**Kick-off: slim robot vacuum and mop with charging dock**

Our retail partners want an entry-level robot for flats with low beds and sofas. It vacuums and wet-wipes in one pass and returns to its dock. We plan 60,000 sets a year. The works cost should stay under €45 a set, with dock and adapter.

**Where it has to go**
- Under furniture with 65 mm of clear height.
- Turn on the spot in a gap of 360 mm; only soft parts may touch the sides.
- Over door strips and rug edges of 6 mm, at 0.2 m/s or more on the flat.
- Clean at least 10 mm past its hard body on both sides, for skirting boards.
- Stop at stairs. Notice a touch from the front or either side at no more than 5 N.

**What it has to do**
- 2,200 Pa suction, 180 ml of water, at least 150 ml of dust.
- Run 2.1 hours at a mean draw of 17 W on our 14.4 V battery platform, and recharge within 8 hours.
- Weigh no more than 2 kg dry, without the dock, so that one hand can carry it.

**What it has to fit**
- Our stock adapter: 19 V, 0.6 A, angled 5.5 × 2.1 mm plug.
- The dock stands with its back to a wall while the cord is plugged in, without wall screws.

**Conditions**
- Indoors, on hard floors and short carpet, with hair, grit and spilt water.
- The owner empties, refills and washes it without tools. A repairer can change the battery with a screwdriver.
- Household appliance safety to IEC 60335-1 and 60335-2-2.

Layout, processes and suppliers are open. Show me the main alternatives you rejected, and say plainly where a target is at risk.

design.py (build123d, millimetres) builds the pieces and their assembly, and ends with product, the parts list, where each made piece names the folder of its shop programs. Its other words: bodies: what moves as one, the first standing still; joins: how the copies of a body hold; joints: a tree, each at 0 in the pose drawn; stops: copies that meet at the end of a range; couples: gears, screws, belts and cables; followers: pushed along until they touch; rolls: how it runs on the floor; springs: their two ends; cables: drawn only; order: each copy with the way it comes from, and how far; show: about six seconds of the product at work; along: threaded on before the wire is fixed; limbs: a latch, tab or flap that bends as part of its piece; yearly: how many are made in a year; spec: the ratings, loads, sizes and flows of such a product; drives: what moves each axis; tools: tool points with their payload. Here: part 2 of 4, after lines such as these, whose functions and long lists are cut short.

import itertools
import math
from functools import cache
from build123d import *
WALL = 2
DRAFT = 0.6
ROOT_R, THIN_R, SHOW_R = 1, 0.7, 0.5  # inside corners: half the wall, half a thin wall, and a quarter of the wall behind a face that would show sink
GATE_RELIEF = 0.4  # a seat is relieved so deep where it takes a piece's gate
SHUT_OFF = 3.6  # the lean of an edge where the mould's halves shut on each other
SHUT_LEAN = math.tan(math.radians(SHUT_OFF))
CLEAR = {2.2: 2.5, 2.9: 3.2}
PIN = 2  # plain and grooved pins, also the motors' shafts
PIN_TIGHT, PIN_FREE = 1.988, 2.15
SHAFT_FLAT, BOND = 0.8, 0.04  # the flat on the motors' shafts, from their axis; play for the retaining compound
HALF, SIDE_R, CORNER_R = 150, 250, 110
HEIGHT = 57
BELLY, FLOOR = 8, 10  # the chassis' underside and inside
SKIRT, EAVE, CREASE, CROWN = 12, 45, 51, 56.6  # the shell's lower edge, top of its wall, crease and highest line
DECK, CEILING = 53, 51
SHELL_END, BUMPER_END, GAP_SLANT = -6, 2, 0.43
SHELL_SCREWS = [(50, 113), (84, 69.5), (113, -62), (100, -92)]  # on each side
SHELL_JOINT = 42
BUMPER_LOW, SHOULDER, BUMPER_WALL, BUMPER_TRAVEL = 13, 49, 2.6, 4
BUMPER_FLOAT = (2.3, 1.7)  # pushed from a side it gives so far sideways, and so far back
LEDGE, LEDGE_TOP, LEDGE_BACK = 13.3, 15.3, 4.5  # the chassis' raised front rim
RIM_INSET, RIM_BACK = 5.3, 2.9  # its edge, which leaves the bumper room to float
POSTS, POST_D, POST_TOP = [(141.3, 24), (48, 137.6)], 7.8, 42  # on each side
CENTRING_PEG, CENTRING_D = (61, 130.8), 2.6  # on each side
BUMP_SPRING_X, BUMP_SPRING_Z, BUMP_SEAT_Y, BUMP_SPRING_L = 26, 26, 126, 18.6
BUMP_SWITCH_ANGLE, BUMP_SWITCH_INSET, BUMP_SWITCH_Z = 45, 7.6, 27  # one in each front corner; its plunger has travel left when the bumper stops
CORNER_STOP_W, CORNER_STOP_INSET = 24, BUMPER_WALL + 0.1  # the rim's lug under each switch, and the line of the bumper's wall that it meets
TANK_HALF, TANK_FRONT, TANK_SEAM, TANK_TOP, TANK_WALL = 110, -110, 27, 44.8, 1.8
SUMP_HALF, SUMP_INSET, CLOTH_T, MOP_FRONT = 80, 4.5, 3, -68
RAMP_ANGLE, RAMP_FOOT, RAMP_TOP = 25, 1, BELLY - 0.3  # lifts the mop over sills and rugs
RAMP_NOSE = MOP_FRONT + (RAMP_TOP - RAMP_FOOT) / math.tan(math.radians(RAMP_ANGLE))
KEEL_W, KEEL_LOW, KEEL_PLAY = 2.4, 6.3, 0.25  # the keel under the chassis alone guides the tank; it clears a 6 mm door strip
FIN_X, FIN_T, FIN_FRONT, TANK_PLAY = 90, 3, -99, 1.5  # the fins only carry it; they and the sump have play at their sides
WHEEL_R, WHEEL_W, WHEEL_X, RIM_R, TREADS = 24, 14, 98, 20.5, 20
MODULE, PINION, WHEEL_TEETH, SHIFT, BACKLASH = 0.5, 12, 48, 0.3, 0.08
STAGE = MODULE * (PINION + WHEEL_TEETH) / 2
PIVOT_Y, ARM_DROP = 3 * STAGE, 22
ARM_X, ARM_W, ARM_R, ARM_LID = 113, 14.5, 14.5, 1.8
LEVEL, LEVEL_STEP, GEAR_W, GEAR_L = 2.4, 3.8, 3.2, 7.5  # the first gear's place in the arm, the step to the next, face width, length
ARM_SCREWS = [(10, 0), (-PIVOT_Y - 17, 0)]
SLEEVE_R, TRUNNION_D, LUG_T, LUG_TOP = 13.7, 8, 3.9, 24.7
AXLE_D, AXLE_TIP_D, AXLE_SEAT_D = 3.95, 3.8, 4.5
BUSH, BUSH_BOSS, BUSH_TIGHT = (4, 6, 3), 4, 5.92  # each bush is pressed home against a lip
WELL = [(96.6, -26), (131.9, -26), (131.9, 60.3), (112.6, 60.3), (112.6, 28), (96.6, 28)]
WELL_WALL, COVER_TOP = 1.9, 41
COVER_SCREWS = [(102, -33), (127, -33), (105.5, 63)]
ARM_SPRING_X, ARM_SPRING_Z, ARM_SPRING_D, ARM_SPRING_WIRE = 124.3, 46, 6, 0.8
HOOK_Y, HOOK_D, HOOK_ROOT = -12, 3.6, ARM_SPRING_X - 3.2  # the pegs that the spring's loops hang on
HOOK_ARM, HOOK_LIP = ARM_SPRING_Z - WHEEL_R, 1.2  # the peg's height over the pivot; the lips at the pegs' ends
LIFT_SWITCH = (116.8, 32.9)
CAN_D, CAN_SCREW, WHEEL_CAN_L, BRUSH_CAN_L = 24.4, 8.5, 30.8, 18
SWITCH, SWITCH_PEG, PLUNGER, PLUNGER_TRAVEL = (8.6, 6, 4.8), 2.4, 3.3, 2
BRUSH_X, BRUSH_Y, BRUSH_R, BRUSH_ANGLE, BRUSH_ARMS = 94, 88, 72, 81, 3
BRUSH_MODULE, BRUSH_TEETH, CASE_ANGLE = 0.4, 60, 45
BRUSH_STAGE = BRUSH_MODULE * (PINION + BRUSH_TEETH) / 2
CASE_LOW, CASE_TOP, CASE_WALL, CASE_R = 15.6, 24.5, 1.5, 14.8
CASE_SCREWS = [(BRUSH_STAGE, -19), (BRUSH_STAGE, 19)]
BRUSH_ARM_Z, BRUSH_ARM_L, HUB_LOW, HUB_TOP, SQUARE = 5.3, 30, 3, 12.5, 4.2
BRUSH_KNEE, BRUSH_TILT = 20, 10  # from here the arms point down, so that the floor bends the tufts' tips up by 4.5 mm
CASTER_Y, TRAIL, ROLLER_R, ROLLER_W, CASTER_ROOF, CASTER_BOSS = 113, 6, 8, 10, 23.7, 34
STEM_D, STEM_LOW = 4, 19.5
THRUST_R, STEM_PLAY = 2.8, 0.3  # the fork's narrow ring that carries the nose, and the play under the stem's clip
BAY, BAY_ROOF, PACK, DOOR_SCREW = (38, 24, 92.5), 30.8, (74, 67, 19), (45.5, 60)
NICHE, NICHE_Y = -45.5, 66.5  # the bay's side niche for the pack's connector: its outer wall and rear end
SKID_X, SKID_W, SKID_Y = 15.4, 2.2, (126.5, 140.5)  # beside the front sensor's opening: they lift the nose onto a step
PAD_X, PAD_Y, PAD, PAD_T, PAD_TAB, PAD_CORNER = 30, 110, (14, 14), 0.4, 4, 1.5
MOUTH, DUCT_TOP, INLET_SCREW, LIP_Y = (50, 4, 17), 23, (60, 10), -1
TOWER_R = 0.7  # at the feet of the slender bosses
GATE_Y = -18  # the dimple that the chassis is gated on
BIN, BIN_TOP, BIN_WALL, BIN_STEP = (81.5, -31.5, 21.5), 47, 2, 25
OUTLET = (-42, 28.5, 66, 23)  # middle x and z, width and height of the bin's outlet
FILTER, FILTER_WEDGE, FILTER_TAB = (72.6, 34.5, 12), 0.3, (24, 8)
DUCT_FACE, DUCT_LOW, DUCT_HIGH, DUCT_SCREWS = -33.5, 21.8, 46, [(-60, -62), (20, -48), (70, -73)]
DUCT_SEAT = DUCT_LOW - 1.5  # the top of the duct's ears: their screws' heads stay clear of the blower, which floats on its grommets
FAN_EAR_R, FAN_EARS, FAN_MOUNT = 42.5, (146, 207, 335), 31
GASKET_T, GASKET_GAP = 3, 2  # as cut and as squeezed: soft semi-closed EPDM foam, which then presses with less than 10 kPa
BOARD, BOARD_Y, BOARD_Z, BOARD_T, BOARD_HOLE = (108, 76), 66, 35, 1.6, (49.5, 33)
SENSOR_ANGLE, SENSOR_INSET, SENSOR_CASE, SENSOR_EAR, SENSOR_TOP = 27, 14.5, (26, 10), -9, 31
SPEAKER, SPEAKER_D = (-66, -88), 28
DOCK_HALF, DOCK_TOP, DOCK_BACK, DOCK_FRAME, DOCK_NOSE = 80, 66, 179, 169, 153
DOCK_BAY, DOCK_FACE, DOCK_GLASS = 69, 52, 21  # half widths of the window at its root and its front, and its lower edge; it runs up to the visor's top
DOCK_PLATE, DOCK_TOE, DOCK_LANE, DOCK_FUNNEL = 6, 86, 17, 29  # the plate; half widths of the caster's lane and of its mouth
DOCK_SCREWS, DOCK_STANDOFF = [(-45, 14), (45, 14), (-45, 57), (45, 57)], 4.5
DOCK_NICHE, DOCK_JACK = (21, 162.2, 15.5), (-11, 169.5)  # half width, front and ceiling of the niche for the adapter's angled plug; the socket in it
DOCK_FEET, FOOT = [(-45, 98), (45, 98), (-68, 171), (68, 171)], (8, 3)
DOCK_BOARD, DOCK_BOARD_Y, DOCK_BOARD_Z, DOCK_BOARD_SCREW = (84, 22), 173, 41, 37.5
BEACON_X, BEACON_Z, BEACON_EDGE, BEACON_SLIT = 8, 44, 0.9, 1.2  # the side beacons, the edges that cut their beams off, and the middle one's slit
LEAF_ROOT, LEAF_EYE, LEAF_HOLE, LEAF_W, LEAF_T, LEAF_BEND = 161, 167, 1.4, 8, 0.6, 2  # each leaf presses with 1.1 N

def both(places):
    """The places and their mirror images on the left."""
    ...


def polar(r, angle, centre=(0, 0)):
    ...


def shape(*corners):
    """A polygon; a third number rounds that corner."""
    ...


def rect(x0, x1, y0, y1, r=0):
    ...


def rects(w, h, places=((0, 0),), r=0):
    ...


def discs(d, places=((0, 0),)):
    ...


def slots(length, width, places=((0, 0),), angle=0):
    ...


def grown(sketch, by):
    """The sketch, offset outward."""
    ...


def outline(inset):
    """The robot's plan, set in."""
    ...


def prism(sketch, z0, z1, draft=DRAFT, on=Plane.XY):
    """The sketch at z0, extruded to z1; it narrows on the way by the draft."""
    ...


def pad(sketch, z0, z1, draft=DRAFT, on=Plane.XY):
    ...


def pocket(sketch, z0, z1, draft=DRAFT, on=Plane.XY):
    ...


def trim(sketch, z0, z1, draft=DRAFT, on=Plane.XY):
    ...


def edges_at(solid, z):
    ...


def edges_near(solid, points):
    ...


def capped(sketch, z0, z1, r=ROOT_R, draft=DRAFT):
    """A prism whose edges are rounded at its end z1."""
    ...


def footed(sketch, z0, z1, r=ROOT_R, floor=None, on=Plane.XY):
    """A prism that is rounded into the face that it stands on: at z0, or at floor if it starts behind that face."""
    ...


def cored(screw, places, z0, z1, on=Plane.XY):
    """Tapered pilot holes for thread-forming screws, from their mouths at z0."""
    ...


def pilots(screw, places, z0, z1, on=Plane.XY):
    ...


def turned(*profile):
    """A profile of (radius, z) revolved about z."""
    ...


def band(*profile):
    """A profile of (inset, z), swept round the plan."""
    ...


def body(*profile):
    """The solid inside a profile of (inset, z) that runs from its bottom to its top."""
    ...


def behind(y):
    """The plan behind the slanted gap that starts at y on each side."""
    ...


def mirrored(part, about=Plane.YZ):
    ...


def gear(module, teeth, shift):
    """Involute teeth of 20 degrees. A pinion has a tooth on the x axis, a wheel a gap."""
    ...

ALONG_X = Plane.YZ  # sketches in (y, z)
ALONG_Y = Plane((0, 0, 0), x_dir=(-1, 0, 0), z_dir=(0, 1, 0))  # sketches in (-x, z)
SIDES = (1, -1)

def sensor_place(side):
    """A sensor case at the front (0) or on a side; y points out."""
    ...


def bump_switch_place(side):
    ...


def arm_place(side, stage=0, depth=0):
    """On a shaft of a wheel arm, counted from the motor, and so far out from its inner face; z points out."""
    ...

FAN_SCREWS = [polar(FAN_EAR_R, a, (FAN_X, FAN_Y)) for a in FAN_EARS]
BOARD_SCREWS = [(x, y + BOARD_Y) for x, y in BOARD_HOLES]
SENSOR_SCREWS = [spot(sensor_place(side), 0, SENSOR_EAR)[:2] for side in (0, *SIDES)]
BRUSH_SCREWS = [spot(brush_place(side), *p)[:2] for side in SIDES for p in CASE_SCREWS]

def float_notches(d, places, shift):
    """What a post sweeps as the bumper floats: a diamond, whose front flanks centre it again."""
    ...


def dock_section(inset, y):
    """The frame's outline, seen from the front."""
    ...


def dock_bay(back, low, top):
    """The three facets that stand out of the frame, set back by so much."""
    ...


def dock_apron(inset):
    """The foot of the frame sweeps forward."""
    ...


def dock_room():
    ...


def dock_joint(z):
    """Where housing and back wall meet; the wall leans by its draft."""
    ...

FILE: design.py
@cache
def dock_glass(gap):
    with BuildPart() as glass:
        add(dock_bay(0, DOCK_PLATE, DOCK_TOP - 0.6) if gap else dock_bay(-0.5, DOCK_PLATE, DOCK_TOP + 1))
        add(dock_bay(1.9, DOCK_PLATE - 2, DOCK_TOP + 2), mode=Mode.SUBTRACT)
        trim(rect(-DOCK_BAY + 1 + gap, DOCK_BAY - 1 - gap, DOCK_GLASS + gap, DOCK_TOP + 5, 2), DOCK_NOSE - 1, DOCK_FRAME + 3, DRAFT, ALONG_Y)
    return glass.part


def make_dock_housing():
    board, inside = both([(DOCK_BOARD_SCREW, DOCK_BOARD_Z)]), DOCK_NOSE + 3.8
    with BuildPart() as housing:
        loft([dock_section(0, DOCK_BACK), dock_section(0.1, DOCK_FRAME + 4), dock_section(1, DOCK_FRAME + 1.5), dock_section(3.5, DOCK_FRAME)], ruled=True)
        add(dock_bay(0, DOCK_PLATE + 0.15, DOCK_TOP - 0.6))
        add(dock_apron(0.2))
        add(dock_room(), mode=Mode.SUBTRACT)
        add(dock_glass(0), mode=Mode.SUBTRACT)
        pocket(rect(-4, 4, DOCK_GLASS - GATE_RELIEF, DOCK_GLASS + 1), DOCK_NOSE - 1, DOCK_NOSE + 1.9, 0, ALONG_Y)  # for the window's gate
        # the lips beside the window are blunt
        pocket(rects(3, 50, both([(DOCK_BAY, DOCK_GLASS + 27)])), DOCK_FRAME - 2, DOCK_FRAME - 0.4, 0, ALONG_Y)
        # Behind the window each beacon has its own cell. The side beams end 3 degrees past the centre line, so the robot finds it where it gets both
        sides = rects(22, 18, both([(BEACON_X + BEACON_EDGE + 11, BEACON_Z)]), 1)
        pocket(sides + rects(BEACON_SLIT, 14, [(0, BEACON_Z)]), DOCK_NOSE, DOCK_NOSE + 5, 0, ALONG_Y)
        add(footed(rects(1.6, 18, both([(BEACON_X / 2, BEACON_Z)])), DOCK_NOSE + 3, DOCK_BOARD_Y - 3, THIN_R, inside, ALONG_Y))
        # notch for the plug's niche and the contacts' leads, bosses for back wall and board
        add(dock_notch(), mode=Mode.SUBTRACT)
        add(footed(discs(6.6, DOCK_SCREWS), DOCK_NOSE + 3, DOCK_BACK, SHOW_R, inside, ALONG_Y))
        pilots(2.9, DOCK_SCREWS, DOCK_BACK, DOCK_NOSE + 4, ALONG_Y)
        add(footed(discs(4.8, board), DOCK_NOSE + 3, DOCK_BOARD_Y, THIN_R, inside, ALONG_Y))
        pilots(2.2, board, DOCK_BOARD_Y, DOCK_BOARD_Y - 8, ALONG_Y)
        trim(shape((HALF, 0), (dock_joint(0), 0), (dock_joint(80), 80), (HALF, 80)), -HALF, HALF, 0, ALONG_X)
    return housing.part


def dock_notch():
    return prism(rect(-PAD_X - 8.2, PAD_X + 8.2, 0, DOCK_PLATE + 5.2), DOCK_BACK + 1, LEAF_ROOT - 3, SHUT_OFF, ALONG_Y)


def make_dock_window():
    with BuildPart() as window:
        add(dock_glass(0.15))
    return window.part


def dock_plan(inset):
    """The plate under the robot's nose, with a lane that funnels its caster in."""
    lane, half, toe = DOCK_LANE + inset, DOCK_HALF - inset, DOCK_TOE + inset
    right = [(lane, CASTER_Y + 20 + inset, 9 + inset), (lane, CASTER_Y - 5 + inset / 4, 10 - inset), (DOCK_FUNNEL + inset * 0.6, toe, 4 - inset),
             (56 - inset * 0.7, toe, 8 - inset), (half, 155, 20), (half, DOCK_BACK + 2 - inset, 3 - inset)]
    return shape(*right, *[(-x, y, r) for x, y, r in reversed(right)])


def dock_niche():
    """Open below and behind: the adapter's plug lies in it, inside the dock's outline."""
    half, front, ceiling = DOCK_NICHE
    return capped(rect(-half, half, front, DOCK_BACK + 40, 1.5), 1, ceiling)


def make_dock_base():
    under, roots, (half, front, ceiling) = DOCK_PLATE - 1.8, both([(PAD_X, LEAF_ROOT)]), DOCK_NICHE
    with BuildPart() as base:
        pad(dock_plan(0), 1, DOCK_PLATE)
        add(capped(dock_plan(1.8), 1, under, THIN_R), mode=Mode.SUBTRACT)
        pad(discs(FOOT[0] + 1, DOCK_FEET), under, FOOT[1], 0)
        # back wall with its holes; the collars round the screws bear on the room's wall, and the adapter's cord passes below them
        pad(rect(-DOCK_HALF + 0.1, DOCK_HALF - 0.1, dock_joint(DOCK_PLATE), DOCK_BACK + 1.9) & dock_plan(0.1), DOCK_PLATE, DOCK_TOP)
        pocket(rect(-90, 90, 50, 90) - rect(-DOCK_HALF + 0.6, DOCK_HALF - 0.6, 0, DOCK_TOP, 8), DOCK_BACK - 2, DOCK_BACK + 3, 0, ALONG_Y)
        pad(discs(9.4, DOCK_SCREWS) - discs(6.4, DOCK_SCREWS), DOCK_BACK + 1, DOCK_BACK + 2 + DOCK_STANDOFF, DRAFT, ALONG_Y)
        pocket(discs(CLEAR[2.9], DOCK_SCREWS), DOCK_BACK - 2, DOCK_BACK + 3, 0, ALONG_Y)
        # the plug's niche, with the socket's hole in its ceiling
        add(footed(shape((-half - 1.8, front - 1.8, 3), (half + 1.8, front - 1.8, 3), (half + 1.8, DOCK_BACK + 0.5), (-half - 1.8, DOCK_BACK + 0.5)), under, ceiling + 1.8, floor=DOCK_PLATE))
        fillet(edges_near(base, [(0, dock_joint(ceiling), ceiling + 1.8), *[(x + 4.7, DOCK_BACK + 1.5, z) for x, z in DOCK_SCREWS]]), THIN_R)
        add(dock_niche(), mode=Mode.SUBTRACT)
        pocket(discs(8.2, [DOCK_JACK]), ceiling, ceiling + 1.8, 0)
        # slots, bosses and wire holes for the contacts
        pocket(rects(LEAF_W + 1.6, 38, both([(PAD_X, PAD_Y + 10)]), 1) + discs(3.6, both([(PAD_X, LEAF_EYE)])), DOCK_PLATE, under, 0)
        add(footed(discs(4.8, roots), DOCK_PLATE, DOCK_PLATE + 6, SHOW_R))
        pilots(2.2, roots, under, DOCK_PLATE + 6)
    return base.part


def strip_section(path, radius, thickness):
    """A bent strip seen from its edge: the corners of its middle line, and the inner radius of its bends."""
    with BuildSketch() as section:
        with BuildLine():
            FilletPolyline(*path, radius=radius + thickness / 2)
        trace(line_width=thickness)
    return section.sketch


LEAF_UNDER = DOCK_PLATE - 1.8 - LEAF_T / 2
LEAF_PATH = [(LEAF_EYE + 2.5, LEAF_UNDER), (PAD_Y + 26, LEAF_UNDER), (PAD_Y + 2, BELLY - PAD_T - LEAF_T / 2 + 0.05), (PAD_Y - 6.5, LEAF_UNDER)]


def make_dock_contact():
    with BuildPart() as leaf:
        pad(strip_section(LEAF_PATH, LEAF_BEND, LEAF_T), -LEAF_W / 2, LEAF_W / 2, 0, ALONG_X)
        pocket(discs(CLEAR[2.2], [(0, LEAF_ROOT)]) + discs(LEAF_HOLE, [(0, LEAF_EYE)]), 0, BELLY, 0)
    return leaf.part


# ======================================================================== chassis


def well_plan(by=0, side=1):
    """A wheel well, grown by so much."""
    plan = shape(*[(side * x, y) for x, y in WELL])
    return grown(plan, by) if by else plan


def well_room(by=0, side=1):
    """Inside a wheel well's wall; the two corners beside the arm's hub are the tightest."""
    with BuildSketch() as plan:
        add(well_plan(by, side))
        for k, (x, y) in enumerate(WELL):
            fillet(plan.vertices().sort_by_distance((side * x, y))[0], 0.5 if k in (3, 4) else ROOT_R + 0.2)
    return plan.sketch


def door_plan(by=0):
    half, rear, front = BAY
    return rect(-half - 2.5 - by, half + 2.5 + by, rear - by, front + 2 + by, 1 + by) + rects(2 * DOOR_SCREW[0], 7 + 2 * by, [(0, DOOR_SCREW[1])]) + rect(NICHE - 2.5 - by, 0, DOOR_SCREW[1], front + 2 + by, 1 + by)


def bay_plan():
    """The wall round the battery's bay and its niche."""
    half, rear, front = BAY
    corners = [(half + WALL, rear - WALL / 2), (half + WALL, front + WALL), (NICHE - WALL, front + WALL), (NICHE - WALL, NICHE_Y - WALL), (-half - WALL, NICHE_Y - WALL), (-half - WALL, rear - WALL / 2)]
    return shape(*[(x, y, WALL) for x, y in corners])


def bay_room():
    """The niche's rear wall leans, as the mould's halves shut on it in the lead's notch."""
    half, rear, front = BAY
    with BuildPart() as niche:
        pad(rect(NICHE, WALL - half, NICHE_Y - 2, front, 1), BELLY, BAY_ROOF)
        trim(shape((NICHE_Y, BELLY), (HALF, BELLY), (HALF, BAY_ROOF), (NICHE_Y + (BAY_ROOF - BELLY) * SHUT_LEAN, BAY_ROOF)), -HALF, 0, 0, ALONG_X)
    return [*capped(rect(-half, half, rear, front, 1.4), BELLY, BAY_ROOF), *niche.solids()]


@cache
def chassis_tray():
    """The room over the chassis' floor and its raised front rim."""
    with BuildPart() as tray:
        add(body((4, FLOOR, ROOT_R), (3.9, LEDGE_TOP + 1)))
        trim(shape((-170, FLOOR - 1), (-1.3, FLOOR - 1), (-0.9, LEDGE_TOP + 2), (-170, LEDGE_TOP + 2)), -170, 170, 0, ALONG_X)
        add(Pos(0, -LEDGE_BACK) * body((22.6, FLOOR), (14.1, LEDGE_TOP), (14.1, LEDGE_TOP + 1)) & Part(prism(rect(-170, 170, -2, 170), 0, 20, 0)))
    return tray.part


@cache
def chassis_hollows():
    """All that is cored from below."""
    mouth, back, lip = MOUTH
    duct = loft([Pos(0, 0, BELLY) * rect(-mouth, mouth, back, lip, 3), Pos(0, 0, DUCT_TOP) * rect(-mouth + 0.5, mouth - 0.5, back + 2, lip - 1.5, 2.5)], ruled=True, mode=Mode.PRIVATE)
    gate_relief = rect(-3, 3, BAY[1] - GATE_RELIEF, BAY[1] + 1)  # for the door's gate
    hollows = [*duct.solids(), *bay_room(), *prism(door_plan() + gate_relief, BELLY, FLOOR, 0), *prism(discs(9.4, both([DOOR_SCREW])), BELLY, FLOOR + 2.4),
               *capped(discs(30, [(0, CASTER_Y)]), BELLY, CASTER_ROOF), *prism(discs(20, both([(BRUSH_X, BRUSH_Y)])), BELLY, CASE_LOW),
               *prism(discs(7, both(SHELL_SCREWS)), BELLY, SHELL_JOINT - WALL),
               *cored(2.9, both([DOOR_SCREW]), FLOOR + 2.4, FLOOR + 11.4), *cored(2.9, both([INLET_SCREW]), BELLY, BELLY + 9.4)]
    for places, top in ((BOARD_SCREWS, BOARD_Z), (FAN_SCREWS, FAN_MOUNT), (SENSOR_SCREWS[1:], SENSOR_TOP)):
        hollows += prism(discs(3.6, places), BELLY, top - 10.5)
    for side in SIDES:
        hollows += prism(well_room(0, side), BELLY, WHEEL_R)
    # windows under the bumper springs' pegs
    return hollows + [solid.moved(Pos(x, y)) for solid in peg_window().solids() for x, y in both([(BUMP_SPRING_X, BUMP_SEAT_Y)])]


def peg_window():
    """Its rear lies in the spring's seat; its other sides lean."""
    top = BUMP_SPRING_Z - 1.4
    with BuildPart() as window:
        pad(rects(4 + 2 * (top - BELLY) * SHUT_LEAN, 22), BELLY, top, SHUT_OFF)
        trim(rect(-5, 5, -0.25, 12), BELLY, top)
    return window.part


def saddles(side):
    """The seats of an arm's sleeve and trunnion, half in the chassis and half in the cover."""
    at = [(PIVOT_Y, WHEEL_R)]
    return [*prism(discs(2 * SLEEVE_R + 0.3, at), side * (ARM_X - 7), side * ARM_X, 0, ALONG_X), *prism(discs(TRUNNION_D + 0.25, at), side * (ARM_X + 17), side * (ARM_X + 23), 0, ALONG_X)]


def tower(places, top, screw, depth):
    """Screw bosses that rise from the floor."""
    add(footed(discs(2 * screw + 0.4 + (top - FLOOR) * 0.02, places), FLOOR, top, TOWER_R))
    pilots(screw, places, top, top - depth)


def tray_wall(sketch, low, top):
    """A wall that reaches into the raised rim; it is rounded into the floor where that is flat."""
    pad(sketch, low, top)
    add(Part(footed(sketch, low, top, floor=FLOOR)) & chassis_tray())


@cache
def over_rim():
    """The room over the flat top of the raised front rim."""
    rim = (Pos(0, -RIM_BACK) * outline(RIM_INSET) - Pos(0, -LEDGE_BACK) * outline(14.1)) & rect(-170, 170, 2, 170)
    return Part(prism(rim, LEDGE_TOP, CEILING, 0))


def make_chassis():
    mouth, back, lip = MOUTH
    wide, bin_rear, bin_front = BIN[0] + 0.3, BIN[1] - 0.3, BIN[2] + 0.1
    with BuildPart() as chassis:
        # pan: at the rear the shell stands on its rim, at the front the rim is raised over the bumper's strip
        add(body((3, BELLY), (0.3, FLOOR + 0.5), (0.3, SKIRT)))
        trim(behind(SHELL_END), BELLY, LEDGE_TOP, 0)
        add(band((2.2, SKIRT), (2.3, SKIRT + 2.8), (5, SKIRT + 2.8), (5, SKIRT)) & Part(prism(rect(-170, 170, TANK_FRONT + 0.5, -11), 0, 20, 0)))
        pad(shape((-10, BELLY), (0.7, BELLY), (1.1, LEDGE_TOP), (-2, LEDGE_TOP), (-2, FLOOR), (-10, FLOOR)), -142.5, 142.5, 0, ALONG_X)
        add(Pos(0, -LEDGE_BACK) * body((22, BELLY), (13.5, LEDGE)) & Part(prism(rect(-170, 170, 0, 170), 0, 20, 0)))
        pad(Pos(0, -RIM_BACK) * outline(RIM_INSET) & rect(-170, 170, 0, 170), LEDGE, LEDGE_TOP, 0)
        pad(corner_stops(), LEDGE, LEDGE_TOP, 0)
        add(nose_skids())
        add(chassis_tray(), mode=Mode.SUBTRACT)
        # tank bay: cut-out for the sump, keel, wall with slots for the fins, rails
        pocket(rect(-SUMP_HALF - TANK_PLAY, SUMP_HALF + TANK_PLAY, -170, TANK_FRONT + 0.1), SKIRT + 1, BELLY, 0)
        add(keel())
        slot = FIN_T / 2 + TANK_PLAY
        pad(rect(-FIN_X + slot, FIN_X - slot, TANK_FRONT + 0.1, TANK_FRONT + 2.1), FLOOR, CEILING - 1.4)
        fillet(chassis.edges().filter_by(Axis.X).sort_by_distance((0, TANK_FRONT + 2.1, FLOOR))[0], ROOT_R)
        for side in SIDES:
            corners = [(FIN_X + slot, TANK_FRONT + 0.1), (TANK_HALF, TANK_FRONT + 0.1), (TANK_HALF, TANK_FRONT + 2.1), (FIN_X + slot + WALL, TANK_FRONT + 2.1, ROOT_R), (FIN_X + slot + WALL, FIN_FRONT), (FIN_X + slot, FIN_FRONT)]
            add(footed(shape(*[(side * x, *rest) for x, *rest in corners]), FLOOR, EAVE))
        pad(rects(2 * slot + 1.1, 27, both([(FIN_X, FIN_FRONT - 13.5)])), FLOOR, SKIRT, 0)
        # bin well, open toward the fan duct and notched for the hooks of the bin's lid
        well = rect(-wide - 2.2, wide + 2.2, bin_rear - 2.2, bin_front + 2.2, 5)
        add(footed(well, FLOOR, CEILING - 0.2))
        add(Part(footed(well, FLOOR, CEILING - 0.2, floor=BAY_ROOF + 1.8)) & Part(prism(rect(-BAY[0], BAY[0], bin_front, BAY[2]), FLOOR, CEILING, 0)))
        add(capped(rect(-wide - 0.45, wide + 0.45, bin_rear - 0.45, bin_front + 0.45, 3.4), CEILING, FLOOR), mode=Mode.SUBTRACT)
        pocket(rect(-wide - 6, -1.5, bin_rear - 4, bin_rear + 4), CEILING, FLOOR)
        pocket(rects(10, 30, both([(wide, BIN_HOOK_Y)])), CEILING, BIN_TOP - BIN_HOOK_L - 6)
        # suction duct, battery bay with its door's recess, caster well
        add(footed(rect(-mouth - 3.8, mouth + 3.8, back - 1.8, lip + 2.3, 4), FLOOR, DUCT_TOP))
        pad(bay_plan(), FLOOR, FLOOR + 1.8)
        add(footed(bay_plan(), FLOOR, BAY_ROOF + 1.8, floor=FLOOR + 1.8))
        pad(door_plan(1.8) & rect(-HALF, HALF, BAY[1] - 1, HALF), FLOOR, FLOOR + 1.8, 0)
        add(footed(discs(13, both([DOOR_SCREW])), FLOOR, FLOOR + 4.2))
        pad(discs(6.2, both([DOOR_SCREW])), FLOOR, FLOOR + 13)
        add(footed(discs(6.2, both([INLET_SCREW])), FLOOR, BELLY + 11, TOWER_R))
        tray_wall(discs(34, [(0, CASTER_Y)]), FLOOR - 0.5, CASTER_ROOF + 1.8)
        add(footed(discs(8, [(0, CASTER_Y)]), CASTER_ROOF + 1.8, CASTER_BOSS))
        # wheel wells and collars under the brush gears
        for side in SIDES:
            tray_wall(well_plan(WELL_WALL, side), BELLY, WHEEL_R)
            add(Part(footed(well_plan(WELL_WALL, side), BELLY, WHEEL_R, floor=LEDGE_TOP)) & over_rim())
        tray_wall(discs(23.6, both([(BRUSH_X, BRUSH_Y)])), BELLY, CASE_LOW)
        # bosses
        add(footed(discs(10.4, both(SHELL_SCREWS)), FLOOR - 0.5, SHELL_JOINT, floor=FLOOR))
        tower(both(COVER_SCREWS), WHEEL_R, 2.9, 13.5)
        tower(BOARD_SCREWS, BOARD_Z, 2.9, 9)
        tower(FAN_SCREWS, FAN_MOUNT, 2.9, 9)
        tower(DUCT_SCREWS, DUCT_SEAT - 2, 2.9, 8.3)
        pad(discs(6.4, SENSOR_SCREWS[1:]), FLOOR - 0.5, SENSOR_TOP)
        pad(discs(4.8, SENSOR_SCREWS[:1]), CASTER_ROOF + 1, SENSOR_TOP)
        pad(discs(4.8, [p for p in BRUSH_SCREWS if p[1] > 100]), LEDGE_TOP - 1, CASE_TOP - 2)
        add(footed(discs(4.8, [p for p in BRUSH_SCREWS if p[1] < 100]), FLOOR, CASE_TOP - 2, TOWER_R))
        pilots(2.2, BRUSH_SCREWS, CASE_TOP - 2, LEDGE_TOP)
        pilots(2.2, SENSOR_SCREWS, SENSOR_TOP, SENSOR_TOP - 5.7)
        # the gate's dimple, as low as the keel
        add(Pos(0, GATE_Y) * turned((0, KEEL_LOW), (3, KEEL_LOW), (8.5, BELLY), (0, BELLY)))
        add(Pos(0, GATE_Y) * gate_dimple(), mode=Mode.SUBTRACT)
        # speaker seat and sound holes
        pocket(discs(2.5, [SPEAKER, *[polar(8, angle, SPEAKER) for angle in range(0, 360, 45)]]), BELLY, FLOOR)
        pad(discs(SPEAKER_D + 3.2, [SPEAKER]) - discs(SPEAKER_D + 0.2, [SPEAKER]), FLOOR, FLOOR + 2.8, 0)
        # seats of the bumper's springs and switches
        pad(rects(9, WALL, both([(BUMP_SPRING_X, BUMP_SEAT_Y - 0.85)])), FLOOR - 0.5, BUMP_SPRING_Z + 4)
        pad(rects(2.8, 9.6, both([(BUMP_SPRING_X, BUMP_SEAT_Y + 4.5)])), BUMP_SPRING_Z - 1.4, BUMP_SPRING_Z + 1.4, 0)
        for side in SIDES:
            seat, middle = Plane(bump_switch_place(side)), -SWITCH[1] / 2
            add(footed(rects(SWITCH[0], 2.8, [(0, middle)]), LEDGE_TOP - 1, BUMP_SWITCH_Z, TOWER_R, LEDGE_TOP, seat))
            pad(discs(1.5, both([(SWITCH_PEG, middle)])), BUMP_SWITCH_Z, BUMP_SWITCH_Z + 2.8, 0, seat)
        add(chassis_hollows(), mode=Mode.SUBTRACT)
        pad(rect(-BAY[0] - 1.4, -BAY[0] + 0.6, BAY[2] - 6, BAY[2] + 1), BAY_ROOF, FLOOR + 0.3)  # keeps the pack out of the niche
        add([*saddles(1), *saddles(-1)], mode=Mode.SUBTRACT)
        # through holes: screws, caster stem, battery lead, pads' tabs, sensors, notches for the bumper's posts
        pocket(discs(CLEAR[2.9], both(SHELL_SCREWS)), SHELL_JOINT, SHELL_JOINT - WALL, 0)
        pocket(discs(STEM_D + 0.2, [(0, CASTER_Y)]), CASTER_BOSS, CASTER_ROOF, 0)
        add(lead_notch(), mode=Mode.SUBTRACT)
        pocket(rects(PAD_TAB + 0.4, 1.2, both([(PAD_X, PAD_Y + s * (PAD[1] / 2 + 0.4)) for s in SIDES])), FLOOR + 0.5, BELLY, 0)
        add(sensor_openings(), mode=Mode.SUBTRACT)
        # the posts stop the bumper at the rear, the pegs at the front
        pocket(float_notches(POST_D, both(POSTS), 0.15) + float_notches(CENTRING_D, both([CENTRING_PEG]), -0.15), LEDGE_TOP + 0.5, LEDGE - 0.5, 0)
    return chassis.part


def corner_stops():
    """Lugs on the rim: pushed from ahead or from the side, the bumper's wall lands on them, and not on the switches."""
    (aside, back), wall = BUMPER_FLOAT, outline(CORNER_STOP_INSET)
    right, left = [(bump_switch_place(side) * rects(CORNER_STOP_W, 8)) & (Pos(0, -BUMPER_TRAVEL) * wall) & (Pos(-side * aside, -back) * wall) for side in SIDES]
    return right + left


def gate_dimple():
    return turned((0, KEEL_LOW + WALL), (2.5, KEEL_LOW + WALL), (8, FLOOR), (0, FLOOR))


def nose_skids():
    rear, front = SKID_Y
    with BuildPart() as skids:
        pad(rects(SKID_W, 30, both([(SKID_X, rear)])), LEDGE, BELLY - 1)
        trim(shape((rear - 6, BELLY), (rear, BELLY), (front, LEDGE), (rear - 6, LEDGE)), -HALF, HALF, 0, ALONG_X)
    return skids.part


def keel():
    """Pointed at the rear, where the tank's groove meets it; its front slopes like the mop's ramp."""
    half, rear, front = KEEL_W / 2, TANK_FRONT + 0.1, RAMP_NOSE + 3
    slope = (BELLY - KEEL_LOW) / math.tan(math.radians(RAMP_ANGLE))
    with BuildPart() as rib:
        pad(shape((half / 2, rear), (half, rear + 2), (half, front), (-half, front), (-half, rear + 2), (-half / 2, rear)), BELLY, KEEL_LOW, 0)
        trim(shape((rear, KEEL_LOW), (front - slope, KEEL_LOW), (front, BELLY), (rear, BELLY)), -HALF, HALF, 0, ALONG_X)
    return rib.part


def lead_notch():
    """The battery harness goes up through it with its plug on."""
    return prism(rect(NICHE + 0.4, NICHE + 6, NICHE_Y - 4.5, NICHE_Y + 13.5), BAY_ROOF + 2, FLOOR + 13.2)


def sensor_openings():
    return [solid.moved(sensor_place(side)) for side in (0, *SIDES) for solid in prism(rects(SENSOR_CASE[0] + 0.7, SENSOR_CASE[1] + 0.7, r=2.3), SENSOR_TOP - 5, BELLY)]


def make_battery_door():
    ears = both([DOOR_SCREW])
    with BuildPart() as door:
        pad(door_plan(-0.25), BELLY, FLOOR, 0)
        pad(discs(8.9, ears), BELLY, FLOOR + 2.4)
        pocket(discs(6.2, ears), BELLY, FLOOR + 0.6, 0)
        pocket(discs(CLEAR[2.9], ears), BELLY, FLOOR + 3, 0)
    return door.part


def make_battery_pad():
    with BuildPart() as foam:
        pad(rects(56, 50, r=3), 0, GASKET_T, 0)
    return foam.part


def make_inlet_frame():
    mouth, back, lip = MOUTH
    low, ears = BELLY - 3, both([INLET_SCREW])
    with BuildPart() as frame:
        pad(rect(-mouth - 15, mouth + 15, LIP_Y - 6, lip + 4, 5), low, BELLY, 0)
        chamfer(frame.edges().group_by(Axis.Z)[0], 1.5)
        # ahead of the screws it clears a door strip, as the keel does; the wheels lift the rest in time
        step = INLET_SCREW[1] + 4
        pocket(shape((step - 1, low - 1), (step + KEEL_LOW - low, KEEL_LOW), (HALF, KEEL_LOW), (HALF, low - 1)), -HALF, HALF, 0, ALONG_X)
        pocket(rect(-mouth - 1, mouth + 1, back - 1, lip + 1, 4), low, BELLY, 18)
        pocket(rects(2 * mouth + 8.4, 5, [(0, LIP_Y)]), BELLY, BELLY - 1.4, 0)
        pocket(rects(2 * mouth + 4.4, 1.6, [(0, LIP_Y)]), BELLY, low, 0)
        pocket(discs(6, ears), low, low + 1.4, 0)
        pocket(discs(CLEAR[2.9], ears), low, BELLY, 0)
    return frame.part


def make_inlet_lip():
    """Trails behind the mouth, just off the floor; the frame clamps its head."""
    with BuildPart() as lip:
        pad(rects(2 * MOUTH[0] + 8, 4.6), BELLY, BELLY - 1.5, 0)
        pad(rects(2 * MOUTH[0] + 4, 1.4), BELLY - 1.5, 0.6, 3)
    return lip.part


def pad_path(folded):
    edge, low, top = PAD[1] / 2 + PAD_T / 2 + 0.4, BELLY - PAD_T / 2, FLOOR + PAD_T / 2
    half = [(edge, low), (edge, top), (edge + 3, top)] if folded else [(edge, low), (edge, top + 3 - 0.6 * (2 - math.pi / 2))]
    return [(-y, z) for y, z in reversed(half)] + half


def charging_pad(folded):
    with BuildPart() as plate:
        pad(strip_section(pad_path(folded), PAD_T, PAD_T), -PAD_TAB / 2, PAD_TAB / 2, 0, ALONG_X)
        pad(rects(*PAD, r=PAD_CORNER), BELLY - PAD_T, BELLY, 0)
    return plate.part


def make_charging_pad():
    """Its two tabs pass through the floor and are folded over."""
    return charging_pad(True)

# ======================================================================== caster


def make_caster_fork():
    roof = STEM_LOW + WALL
    with BuildPart() as fork:
        add(turned((14, 11.5), (13.8, roof), (4.1, roof), (4, CASTER_ROOF - 0.5), (THRUST_R, CASTER_ROOF), (STEM_D / 2 + 0.05, CASTER_ROOF), (STEM_D / 2 + 0.05, STEM_LOW), (12.3, STEM_LOW), (12.5, 11.5)))
        # the cheeks are skids: they lift the roller onto a threshold
        cheek = shape((-TRAIL - 4.5, STEM_LOW), (-TRAIL - 3.4, 3, 2.6), (-TRAIL + 2, 3, 3), (11.4, 11.5), (11.4, STEM_LOW))
        with BuildPart(mode=Mode.PRIVATE) as cheeks:
            pad(rects(2.6, 24, both([(ROLLER_W / 2 + 1.5, 0)])), STEM_LOW, 2)
            trim(cheek, -10, 10, 0, ALONG_X)
        add(cheeks.part)
        pocket(rects(ROLLER_W + 0.6, 6, [(0, -13)]), 11, 14, 0)
        pocket(discs(PIN_TIGHT, [(-TRAIL, ROLLER_R)]), -9, 9, 0, ALONG_X)
    return fork.part


def make_caster_roller():
    half, bore = ROLLER_W / 2, PIN_FREE / 2
    side = [(bore, half), (2.5, half), (2.6, 1), (ROLLER_R - 2.3, 1), (ROLLER_R - 2.2, half - 0.3), (ROLLER_R - 0.7, half - 0.3, 0.8)]
    with BuildPart() as roller:
        add(turned(*side, (ROLLER_R - 0.05, 1.5), (ROLLER_R, 0), (ROLLER_R - 0.05, -1.5), *[(p[0], -p[1], *p[2:]) for p in reversed(side)]))
    return roller.part


STEM_KNURL = (STEM_LOW + 0.5, CASTER_ROOF - 0.5)
CLIP_SEAT, STEM_GROOVE = 3.2, (CASTER_BOSS + STEM_PLAY, CASTER_BOSS + STEM_PLAY + 0.65)  # DIN 6799 3.2


def stem_profile():
    r, top = STEM_D / 2, CASTER_BOSS + 2.2
    return [(0, STEM_LOW - 1.3), (r + 1.1, STEM_LOW - 1.3), (r + 1.4, STEM_LOW - 1), (r + 1.4, STEM_LOW), (r + 0.09, STEM_LOW), (r + 0.09, STEM_KNURL[1]), (r, CASTER_ROOF), (r, top - 0.3), (r - 0.3, top), (0, top)]


def make_caster_stem():
    """It turns in the chassis' boss on a film of silicone grease."""
    with BuildPart() as stem:
        add(turned(*stem_profile()))
        pocket(discs(5) - discs(CLIP_SEAT), *STEM_GROOVE, 0)
    return stem.part


# ======================================================================== wheel modules
# An arm's coordinates: the motor's axis at the origin, x forward, y up, z outward from its inner face.


def arm_plan(r):
    return slots(PIVOT_Y + 2 * r, 2 * r, [(-PIVOT_Y / 2, 0)])


ARM_PINS = [(-STAGE, 0), (-2 * STAGE, 0)]
ARM_AXLE = [(-PIVOT_Y, 0)]
PIN_FLOOR, GEAR_PIN_L = 0.9, 14  # the pins are shut in between blind holes in arm and lid
BUSH_AT = (BUSH_BOSS - BUSH[2], ARM_W - 0.6)


def arm_flange():
    return arm_plan(ARM_R) + slots(9, 5, [(ARM_SCREWS[1][0] + 2, 0)])


def make_right_arm():
    with BuildPart() as arm:
        pad(arm_flange(), ARM_W, 0)
        pad(rect(-LUG_T / 2, LUG_T / 2, ARM_R - 1, LUG_TOP), ARM_W, 2.2)
        add(arm_lug_notch(), mode=Mode.SUBTRACT)
        # the spring's peg, with a lip that keeps the loop on
        pad(discs(HOOK_D, [(0, HOOK_ARM)]), HOOK_ROOT - ARM_X, ARM_W)
        add(arm_lip_groove(), mode=Mode.SUBTRACT)
        pad(rect(0, HOOK_D / 2 + HOOK_LIP, HOOK_ARM - 0.8, HOOK_ARM + 0.8), ARM_W - HOOK_LIP, ARM_W, 0)
        add(arm_room(), mode=Mode.SUBTRACT)
        pad(discs(2 * SLEEVE_R), 0, -6, 1)
        add(capped(discs(CAN_D + 0.5), -6, 0, THIN_R, 1), mode=Mode.SUBTRACT)
        # bosses for the gear pins, the axle's bush and the lid's screw
        pad(discs(4.6, ARM_PINS[:1]), WALL, LEVEL - 0.15, 0)
        add(footed(discs(4.6, ARM_PINS[1:]), WALL, LEVEL + LEVEL_STEP - 0.15, 0.3))
        pad(discs(9.6, ARM_AXLE), WALL, BUSH_BOSS, 0)
        pad(slots(6.2, 4.8, [(ARM_SCREWS[0][0] + 0.7, 0)]), WALL, ARM_W)
        pocket(discs(BUSH_TIGHT, ARM_AXLE), BUSH_AT[0], BUSH_BOSS, 0)
        pocket(discs(BUSH[0] + 0.6, ARM_AXLE), 0, BUSH_BOSS, 0)
        pocket(discs(PIN_TIGHT, ARM_PINS), PIN_FLOOR, LEVEL + LEVEL_STEP, 0)
        pocket(discs(6.6) + discs(3.2, [(0, -CAN_SCREW), (0, CAN_SCREW)]), 0, WALL, 0)
        add(arm_pilots(), mode=Mode.SUBTRACT)
    return arm.part


def arm_room():
    return capped(arm_plan(ARM_R - 1.4), ARM_W, WALL, THIN_R)


def arm_lug_notch():
    return prism(rect(-4, 4, ARM_R + 0.8, LUG_TOP + 3), ARM_W, HOOK_ROOT - ARM_X, 5)


def arm_lip_groove():
    """The mould reaches the lip through it; its flanks lean."""
    lip = ARM_W - HOOK_LIP
    with BuildPart() as groove:
        pad(rects(10, 1.7 + 2 * lip * SHUT_LEAN, [(HOOK_D / 2, HOOK_ARM)]), 0, lip, SHUT_OFF)
        trim(rect(HOOK_D / 2 - 0.45, 5, HOOK_ARM - 3, HOOK_ARM + 3), 0, lip)
    return groove.solids()


def arm_pilots():
    return cored(2.2, ARM_SCREWS, ARM_W, WALL)


def make_left_arm():
    return mirrored(make_right_arm(), Plane.XY)


def make_arm_lid():
    """The same lid shuts both arms."""
    top = ARM_W + ARM_LID
    with BuildPart() as lid:
        pad(arm_flange(), ARM_W, top, 0)
        pad(discs(11), top, top + 2.2, 1)
        pad(discs(TRUNNION_D), top + 2.2, top + 5, 0)
        pad(discs(9.6, ARM_AXLE), top, BUSH_AT[1] + BUSH_BOSS, 0)
        pad(discs(9.6, ARM_AXLE), ARM_W, BUSH_AT[1], 0)
        pad(discs(4.6, ARM_PINS[:1]), ARM_W, LEVEL + GEAR_L + 0.15)
        pad(discs(4.6, ARM_PINS[1:]), ARM_W, LEVEL + LEVEL_STEP + GEAR_L + 0.15, 0)
        pocket(discs(5.2), ARM_W, top + 3.4)
        pocket(discs(BUSH_TIGHT, ARM_AXLE), LEVEL, BUSH_AT[1] + BUSH[2], 0)
        pocket(discs(BUSH[0] + 0.6, ARM_AXLE) + discs(CLEAR[2.2], ARM_SCREWS), LEVEL, top + 3, 0)
        pocket(discs(PIN_TIGHT, ARM_PINS), LEVEL, PIN_FLOOR + GEAR_PIN_L + 0.2, 0)
    return lid.part


def webbed(module, teeth, hub, z0, z1):
    """A gear wheel, cored on both faces down to a web."""
    rim = module * (teeth - 2.5 - 2 * SHIFT) - 2.8
    pad(gear(module, teeth, -SHIFT), z0, z1, 0)
    recess = discs(rim) - discs(hub)
    pocket(recess, z0, (z0 + z1) / 2 - 0.75, 0)
    pocket(recess, z1, (z0 + z1) / 2 + 0.75, 0)


def make_compound_gear():
    with BuildPart() as wheel:
        webbed(MODULE, WHEEL_TEETH, 8.4, 0, GEAR_W)
        pad(gear(MODULE, PINION, SHIFT), GEAR_W, GEAR_L, 0)
        pocket(discs(PIN_FREE), 0, GEAR_L, 0)
    return wheel.part


def make_axle_gear():
    with BuildPart() as wheel:
        webbed(MODULE, WHEEL_TEETH, 8.4, 0, GEAR_W + 0.3)
        pocket(discs(AXLE_SEAT_D - 0.09), 0, GEAR_L, 0)
    return wheel.part


PINION_L = 3.6


def motor_pinion(module):
    """Slides onto the motor's shaft: the flat drives it, and retaining compound keeps it there."""
    with BuildPart() as pinion:
        pad(gear(module, PINION, SHIFT), 0, PINION_L, 0)
        pocket(discs(PIN + BOND) & rect(-PIN, SHAFT_FLAT + BOND / 2, -PIN, PIN), 0, PINION_L, 0)
    return pinion.part


def make_wheel_pinion():
    return motor_pinion(MODULE)


AXLE_GEAR_AT = LEVEL + 2 * LEVEL_STEP + 0.2
AXLE_KNURLS = [(-12.5, -6), (AXLE_GEAR_AT, AXLE_GEAR_AT + GEAR_W)]


def axle_profile():
    tip, run, seat = AXLE_TIP_D / 2, AXLE_D / 2, AXLE_SEAT_D / 2
    shoulder, end = AXLE_GEAR_AT + GEAR_W + 0.3, ARM_W + 3.2
    return [(0, -13), (tip - 0.3, -13), (tip, -12.7), (tip, -1), (run, -0.7), (run, BUSH_BOSS + 0.2), (seat, BUSH_BOSS + 0.2), (seat, shoulder - 0.2), (seat - 0.2, shoulder), (run, shoulder), (run, end - 0.3), (run - 0.3, end), (0, end)]


def make_axle():
    """Knurled where it is pressed into wheel and gear."""
    with BuildPart() as axle:
        add(turned(*axle_profile()))
    return axle.part


RIM = [(RIM_R - 0.15, -WHEEL_W / 2), (RIM_R, -1), (RIM_R + 0.9, -1), (RIM_R + 1, 0), (RIM_R + 0.9, 1), (RIM_R, 1), (RIM_R - 0.15, WHEEL_W / 2)]  # its rib keys the tyre


def make_wheel_hub():
    """z = 0 is the wheel's middle plane; the open side faces the arm."""
    half, bore = WHEEL_W / 2, (AXLE_TIP_D - 0.05) / 2
    web, spokes = 1.6 - half, half - 4
    with BuildPart() as hub:
        add(turned((0, -half), *RIM, (RIM_R - 1.7, half), (RIM_R - 1.8, spokes), (4.1, spokes), (4, half + 0.7), (bore + 0.4, half + 0.7), (bore + 0.25, 2.2), (bore, 1.6), (bore, web), (0, web)))
        # six pockets leave the spokes; all their corners are rounded with half the wall
        with BuildSketch(mode=Mode.PRIVATE) as sector:
            add((discs(2 * (RIM_R - 1.8)) - discs(2 * 4.1)) & shape(polar(1.15, 30), polar(2 * RIM_R, 0, polar(1.15, 30)), polar(2 * RIM_R, 60, polar(1.15, 30))))
            fillet(sector.vertices(), 1)
        add([room.rotate(Axis.Z, a) for room in capped(sector.sketch, spokes, web, 0.8, 1) for a in range(0, 360, 60)], mode=Mode.SUBTRACT)
    return hub.part


def make_tyre():
    half = WHEEL_W / 2
    with BuildPart() as tyre:
        add(turned((WHEEL_R - 0.4, -half), (WHEEL_R - 0.06, -half + 1), (WHEEL_R, 0), (WHEEL_R - 0.06, half - 1), (WHEEL_R - 0.4, half), *reversed(RIM)))
        for side in SIDES:  # two staggered rows of grooves
            groove = prism(rect(WHEEL_R - 1.4, WHEEL_R + 1, -1.3, 1.3), side * half, side * 0.6, 1)[0]
            add([groove.rotate(Axis.Z, (k + side / 4) * 360 / TREADS) for k in range(TREADS)], mode=Mode.SUBTRACT)
    return tyre.part


def wheel_arch(r, by):
    with BuildPart() as arch:
        pad(discs(2 * r, [(0, WHEEL_R)]), WHEEL_X - 5, ARM_X + 3, 0, ALONG_X)
        trim(rect(WELL[0][0] - by, WELL[3][0] + by + 0.2, WELL[0][1] - by, WELL[4][1] + by), WHEEL_R, HEIGHT)
        fillet([edge for edge in arch.edges() if (edge @ 0.5).Z > COVER_TOP], ROOT_R + max(by, 0))
    return arch.part


@cache
def cover_room():
    return [*capped(well_room(-0.17), WHEEL_R, COVER_TOP - 1.7, THIN_R), wheel_arch(WHEEL_R + 1.1, -0.17)]


def cover_saddle_cores():
    """The steel in the cover's saddles ends in cones outside its walls."""
    sleeve, trunnion = SLEEVE_R + 0.15, (TRUNNION_D + 0.25) / 2
    return [arm_place(1) * turned((0, 0), (sleeve, 0), (sleeve, -2.3), (0, -11)), arm_place(1) * turned((0, 17), (trunnion, 17), (trunnion, 20.8), (0, 24))]


def cover_hook_window():
    """One side lies in the rib; the others lean."""
    with BuildPart() as window:
        pad(rect(HOOK_ROOT - 2, ARM_X + ARM_W + 2, HOOK_Y - 3.6, HOOK_Y + 3.6), COVER_TOP - 2, ARM_SPRING_Z, SHUT_OFF)
        trim(rect(HOOK_ROOT - 0.1, HALF, HOOK_Y - 5, HOOK_Y + 5), COVER_TOP - 2, ARM_SPRING_Z)
    return window.solids()


def make_right_wheel_cover():
    drop = math.radians(ARM_DROP)
    stop = PIVOT_Y - (LUG_T / 2 - 0.02) / math.cos(drop) - (COVER_TOP - WHEEL_R) * math.tan(drop)
    with BuildPart() as cover:
        pad(well_plan(WELL_WALL - 0.17), WHEEL_R, COVER_TOP)
        add(wheel_arch(WHEEL_R + 2.7, WELL_WALL - 0.17))
        pad(rect(WHEEL_X - 0.5, ARM_X + 18.5, COVER_SCREWS[0][1] - 3.6, WELL[0][1], 2) + rect(COVER_SCREWS[2][0] - 3.6, ARM_X, PIVOT_Y + 14.4, COVER_SCREWS[2][1] + 3.6, 1.5), WHEEL_R, WHEEL_R + WALL, 0)
        add([*cover_room(), *saddles(1)], mode=Mode.SUBTRACT)
        pocket(discs(CLEAR[2.9], COVER_SCREWS), WHEEL_R, WHEEL_R + WALL, 0)
        # the arm stops on this pad going up, and its lug on the end of the slot going down
        pad(rect(ARM_X + 9, ARM_X + 16.5, -1, 1), COVER_TOP - 1, WHEEL_R + ARM_R, 0)
        pocket(rect(ARM_X + 1.8, ARM_X + ARM_W + 0.4, stop, PIVOT_Y + 3.5), COVER_TOP, COVER_TOP - 2, 0)
        # rib and peg for the spring, pegs for the lift switch
        add(footed(rect(HOOK_ROOT - 2.6, HOOK_ROOT, WELL[0][1], HOOK_Y + 16), COVER_TOP, ARM_SPRING_Z + 2.8))
        add(cover_hook_window(), mode=Mode.SUBTRACT)
        pad(discs(HOOK_D, [(HOOK_Y, ARM_SPRING_Z)]), HOOK_ROOT - 1, ARM_X + ARM_W, 0, ALONG_X)
        pad(discs(HOOK_D + 2 * HOOK_LIP, [(HOOK_Y, ARM_SPRING_Z)]), ARM_X + ARM_W, ARM_X + ARM_W + HOOK_LIP, 0, ALONG_X)
        pad(discs(1.5, [(LIFT_SWITCH[0] + s * SWITCH_PEG, LIFT_SWITCH[1] - SWITCH[1] / 2) for s in SIDES]), COVER_TOP, COVER_TOP + 2.8, 0)
    return cover.part


def make_left_wheel_cover():
    return mirrored(make_right_wheel_cover())


# ======================================================================== side brushes
# A gear case's coordinates: the brush's post at the origin, x toward the motor.

CASE_PIN, CASE_MOTOR = [(BRUSH_STAGE, 0)], [(2 * BRUSH_STAGE, 0)]
CASE_FLOOR = CASE_LOW + CASE_WALL
BRUSH_GEAR_LOW, BRUSH_GEAR_W = CASE_FLOOR + 0.4, 3
CASE_PIN_LOW, CASE_PIN_L = 14.2, 12


def case_plan(inset):
    with BuildSketch() as plan:
        add(discs(2 * (CASE_R - inset), [(0, 0), *CASE_PIN]) + discs(2 * (CASE_R - 1.8 - inset), CASE_MOTOR))
        fillet([v for v in plan.vertices() if abs(v.Y) > 1], 3 + inset)
    return plan.sketch


def case_lugs():
    return slots(9, 5.2, [(x, y * 0.9) for x, y in CASE_SCREWS], 90)


def case_room():
    return capped(case_plan(CASE_WALL), CASE_TOP, CASE_FLOOR, THIN_R)


def make_brush_case():
    with BuildPart() as case:
        pad(case_plan(0), CASE_TOP, CASE_LOW)
        pad(case_lugs(), CASE_TOP, CASE_TOP - 2, 0)
        add(case_room(), mode=Mode.SUBTRACT)
        pad(discs(9.4), CASE_LOW, HUB_TOP + 1, 0)
        pad(discs(9) + discs(4.4, CASE_PIN), CASE_FLOOR, BRUSH_GEAR_LOW - 0.1, 0)
        pad(discs(4.4, CASE_PIN), CASE_LOW, CASE_PIN_LOW - 1, 0)
        pocket(discs(PIN_TIGHT, CASE_PIN), CASE_PIN_LOW, CASE_TOP, 0)
        pocket(discs(6.2) + discs(CLEAR[2.2], CASE_SCREWS), HUB_TOP, CASE_TOP, 0)
    return case.part


def make_brush_case_lid():
    with BuildPart() as lid:
        pad(case_plan(0) + case_lugs(), CASE_TOP, CASE_TOP + CASE_WALL, 0)
        pad(discs(4, CASE_PIN), CASE_TOP - 0.4, CASE_PIN_LOW + CASE_PIN_L + 1.2, 0)
        pocket(discs(PIN + 0.05, CASE_PIN), CASE_TOP - 1, CASE_PIN_LOW + CASE_PIN_L + 0.2, 0)
        screws = [(2 * BRUSH_STAGE, s * CAN_SCREW) for s in SIDES]
        pocket(discs(3.2) + discs(6.6, CASE_MOTOR) + discs(2.2, screws) + discs(CLEAR[2.2], CASE_SCREWS), CASE_TOP - 1, CASE_TOP + 2, 0)
    return lid.part


def make_brush_compound_gear():
    with BuildPart() as wheel:
        webbed(BRUSH_MODULE, BRUSH_TEETH, 7.4, BRUSH_GEAR_W + 0.6, BRUSH_GEAR_W + 3.4)
        pad(gear(BRUSH_MODULE, PINION, SHIFT), 0, BRUSH_GEAR_W + 0.6, 0)
        pocket(discs(PIN_FREE), 0, 7, 0)
    return wheel.part


def make_brush_post_gear():
    """The last gear with its journals and the square post that drives the brush."""
    top = BRUSH_GEAR_LOW + BRUSH_GEAR_W
    with BuildPart() as wheel:
        webbed(BRUSH_MODULE, BRUSH_TEETH, 8, BRUSH_GEAR_LOW, top)
        pad(discs(6), BRUSH_GEAR_LOW, HUB_TOP, 0)
        pad(Rot(0, 0, BRUSH_ANGLE - 90 - CASE_ANGLE) * rects(SQUARE, SQUARE, r=0.4), HUB_TOP, BRUSH_ARM_Z)
        pad(discs(3.7), top, CASE_TOP - 0.2)
        pad(discs(3), top, CASE_TOP + CASE_WALL, 0)
        pilots(2.2, [(0, 0)], BRUSH_ARM_Z, top - 2.5)
    return wheel.part


def make_brush_pinion():
    return motor_pinion(BRUSH_MODULE)


TUFT_ROOT, TUFT_D = BRUSH_ARM_L - 7, 2.4
ARM_ANGLES = [k * 360 / BRUSH_ARMS for k in range(BRUSH_ARMS)]


def arm_height(x):
    """Of a brush arm's middle line, beyond its knee."""
    return BRUSH_ARM_Z - (x - BRUSH_KNEE) * math.tan(math.radians(BRUSH_TILT))


def tuft_root():
    with BuildPart() as root:
        pad(discs(TUFT_D), TUFT_ROOT - BRUSH_KNEE, BRUSH_ARM_L, 0, Plane(Pos(BRUSH_KNEE, 0, BRUSH_ARM_Z) * Rot(0, 90 + BRUSH_TILT, 0)))
        trim(rect(0, BRUSH_ARM_L + 1, -5, 5), -BELLY, BELLY, 0)
    return root.part


def brush_arm():
    end = BRUSH_ARM_L + 2
    with BuildPart() as arm:
        with BuildLine():
            FilletPolyline((6, 0, BRUSH_ARM_Z), (BRUSH_KNEE, 0, BRUSH_ARM_Z), (end, 0, arm_height(end)), radius=10)
        sweep(ALONG_X.offset(6) * discs(4.2, [(0, BRUSH_ARM_Z)]))
        trim(rect(0, BRUSH_ARM_L, -5, 5), 0, BELLY, 0)
        add(tuft_root(), mode=Mode.SUBTRACT)
    return arm.part


def make_brush_hub():
    """Moulded round the roots of the three tufts."""
    arm = brush_arm()
    with BuildPart() as hub:
        add(turned((0, HUB_LOW), (7.6, HUB_LOW, 1), (8.4, BRUSH_ARM_Z), (8, BELLY), (4.9, BELLY), (4.7, HUB_TOP), (0, HUB_TOP)))
        add([Rot(0, 0, a) * arm for a in ARM_ANGLES])
        # the post goes right through: the screw is tight on its end, and its flange only keeps the hub on
        pocket(rects(SQUARE + 0.05, SQUARE + 0.05, r=0.4), HUB_TOP, BRUSH_ARM_Z)
        pocket(discs(6.6), HUB_LOW, BRUSH_ARM_Z, 0)
    return hub.part


def make_tuft():
    """Nylon bristles, which fan out; the floor bends them, and their ends lie on it."""
    neck, strands = BRUSH_ARM_L + 8, 7
    with BuildPart() as tuft:
        add(tuft_root())
        rows = ((BRUSH_ARM_L + 1, 1.5, 1.4, arm_height(BRUSH_ARM_L + 1)), (neck, 2.2, 1.2, 2.3), (neck + 16, 4.7, 0.9, 0.9), (BRUSH_R, 7.5, 0.6, 0.6))
        loft([ALONG_X.offset(x) * rects(2 * w, 2 * h, [(0, z)], 0.9 * h) for x, w, h, z in rows], ruled=True)
        trim(discs(2 * BRUSH_R), -1, BELLY, 0)
        for k in range(strands - 1):
            y = (k - (strands - 2) / 2) * 15 / strands
            pocket(shape((BRUSH_R - 22, y * 0.63), (BRUSH_R + 1, y - 0.25), (BRUSH_R + 1, y + 0.25)), -1, BELLY, 0)
    return tuft.part


def make_felt_washer():
    with BuildPart() as washer:  # keeps hair out of the bearing
        pad(discs(13) - discs(6), 0, 1, 0)
    return washer.part


# ======================================================================== bin and air path


def bin_plan(inset):
    """At the bin's top."""
    grow = (BIN_TOP - FLOOR) * math.tan(math.radians(DRAFT)) - inset
    return rect(-BIN[0] - grow, BIN[0] + grow, BIN[1] - grow, BIN[2] + grow, 3.2 + grow)


@cache
def bin_step():
    """The recess under the bin that the suction duct rises into."""
    return capped(rect(-INLET_SCREW[0] - 4.5, INLET_SCREW[0] + 4.5, MOUTH[1] - 3, BIN[2] + 8, 3), FLOOR, BIN_STEP)


@cache
def bin_room():
    return prism(bin_plan(BIN_WALL), BIN_TOP, FLOOR + BIN_WALL)


BIN_HOOK_Y, BIN_HOOK_W, BIN_HOOK_L, BIN_BARB = -5, 13, 11.5, 0.7
BIN_LEDGE = BIN[0] + 2.4
FILTER_Y = BIN[1] + BIN_WALL + GASKET_GAP


def make_bin():
    x, z, w, h = OUTLET
    slot = FILTER_Y + FILTER[2] + FILTER_WEDGE
    with BuildPart() as box:
        pad(bin_plan(0), BIN_TOP, FLOOR)
        chamfer(box.edges().group_by(Axis.Z)[0], 1.4)  # leads it past the outlet's gasket
        # the lid's hooks catch under these ribs
        pad(rects(3.3, 1.8, both([(BIN_LEDGE - 1.53, BIN_HOOK_Y + k * 5) for k in (-1, 0, 1)])), BIN_TOP, BIN_TOP - BIN_HOOK_L)
        add(bin_room(), mode=Mode.SUBTRACT)
        pad(rect(-INLET_SCREW[0] - 6.5, INLET_SCREW[0] + 6.5, MOUTH[1] - 5, BIN[2] + 8, 5) & bin_plan(1.2), FLOOR + 1.6, BIN_STEP + BIN_WALL)
        fillet(edges_at(box.part, FLOOR + BIN_WALL), ROOT_R)
        fillet(box.edges().filter_by(Axis.X).sort_by_distance((0, BIN[2] - BIN_WALL, BIN_STEP + BIN_WALL))[0], ROOT_R)
        # a smaller radius where the filter's seal lies
        seal = prism(rect(x - FILTER[0] / 2 - 0.2, x + FILTER[0] / 2 + 0.2, BIN[1], FILTER_Y), FLOOR, BIN_STEP, 0)
        add(Part(capped(bin_plan(BIN_WALL), BIN_TOP, FLOOR + BIN_WALL, SHOW_R)) & Part(seal), mode=Mode.SUBTRACT)
        add(bin_step(), mode=Mode.SUBTRACT)
        pocket(rect(-MOUTH[0] + 1, MOUTH[0] - 1, MOUTH[1] + 2, MOUTH[2] - 2, 2), BIN_STEP + BIN_WALL, BIN_STEP, 0)
        # guides that press the filter frame onto its seal, and the outlet behind it
        left, right, wall = x - FILTER[0] / 2 - 0.2, x + FILTER[0] / 2 + 0.2, 0.6 - BIN[0]
        pad(shape((right, BIN[1] + 0.6), (right + 1.8, BIN[1] + 0.6), (right + 1.8, slot + 1.8), (right - 3, slot + 1.8), (right - 3, slot, 0), (right, slot, 0.1)), FLOOR + 1.6, BIN_TOP - 3)
        pad(shape((wall, slot - 1.8), (left, slot - 1.8), (left, slot, 0.1), (left + 3, slot), (left + 3, slot + 1.8), (wall, slot + 1.8)), FLOOR + 1.6, BIN_TOP - 3)
        # the guides' free sides and the step's flanks are rounded into the walls
        middle, flank = (FLOOR + BIN_TOP) / 2, INLET_SCREW[0] + 6.5
        roots = [(right + 1.8, BIN[1] + BIN_WALL, middle), (BIN_WALL - BIN[0], slot + 1.8, middle), *[(x, BIN[2] - BIN_WALL, BIN_STEP - 6) for x in (flank, -flank)]]
        fillet(edges_near(box, roots), THIN_R)
        pocket(rects(w, h, [(-x, z)], 3), BIN[1] - 2, BIN[1] + BIN_WALL + 0.2, 0, ALONG_Y)
    return box.part


def across_hooks(section, by=0):
    """A section in (x, z) on each side, as wide as the lid's hooks, which taper toward their tips."""
    half = lambda z: BIN_HOOK_W / 2 + by + (z - BIN_TOP + BIN_HOOK_L) * SHUT_LEAN
    with BuildPart() as hooks:
        for side in SIDES:
            pad(shape(*[(side * x, z) for x, z in section]), BIN[1], BIN[2], 0, ALONG_Y)
        trim(shape(*[(BIN_HOOK_Y + side * half(z), z) for side, z in ((1, FLOOR), (1, HEIGHT), (-1, HEIGHT), (-1, FLOOR))]), -HALF, HALF, 0, ALONG_X)
    return hooks.solids()


def bin_lid_windows():
    """Over the barbs, so that the mould needs no slide."""
    inner, low, top = BIN[0] + 0.6, BIN_TOP - BIN_HOOK_L, BIN_TOP + BIN_WALL
    return across_hooks([(inner + (top - low) * SHUT_LEAN, low), (BIN_LEDGE + 0.2, low), (BIN_LEDGE + 0.35, top), (inner, top)], 0.01)
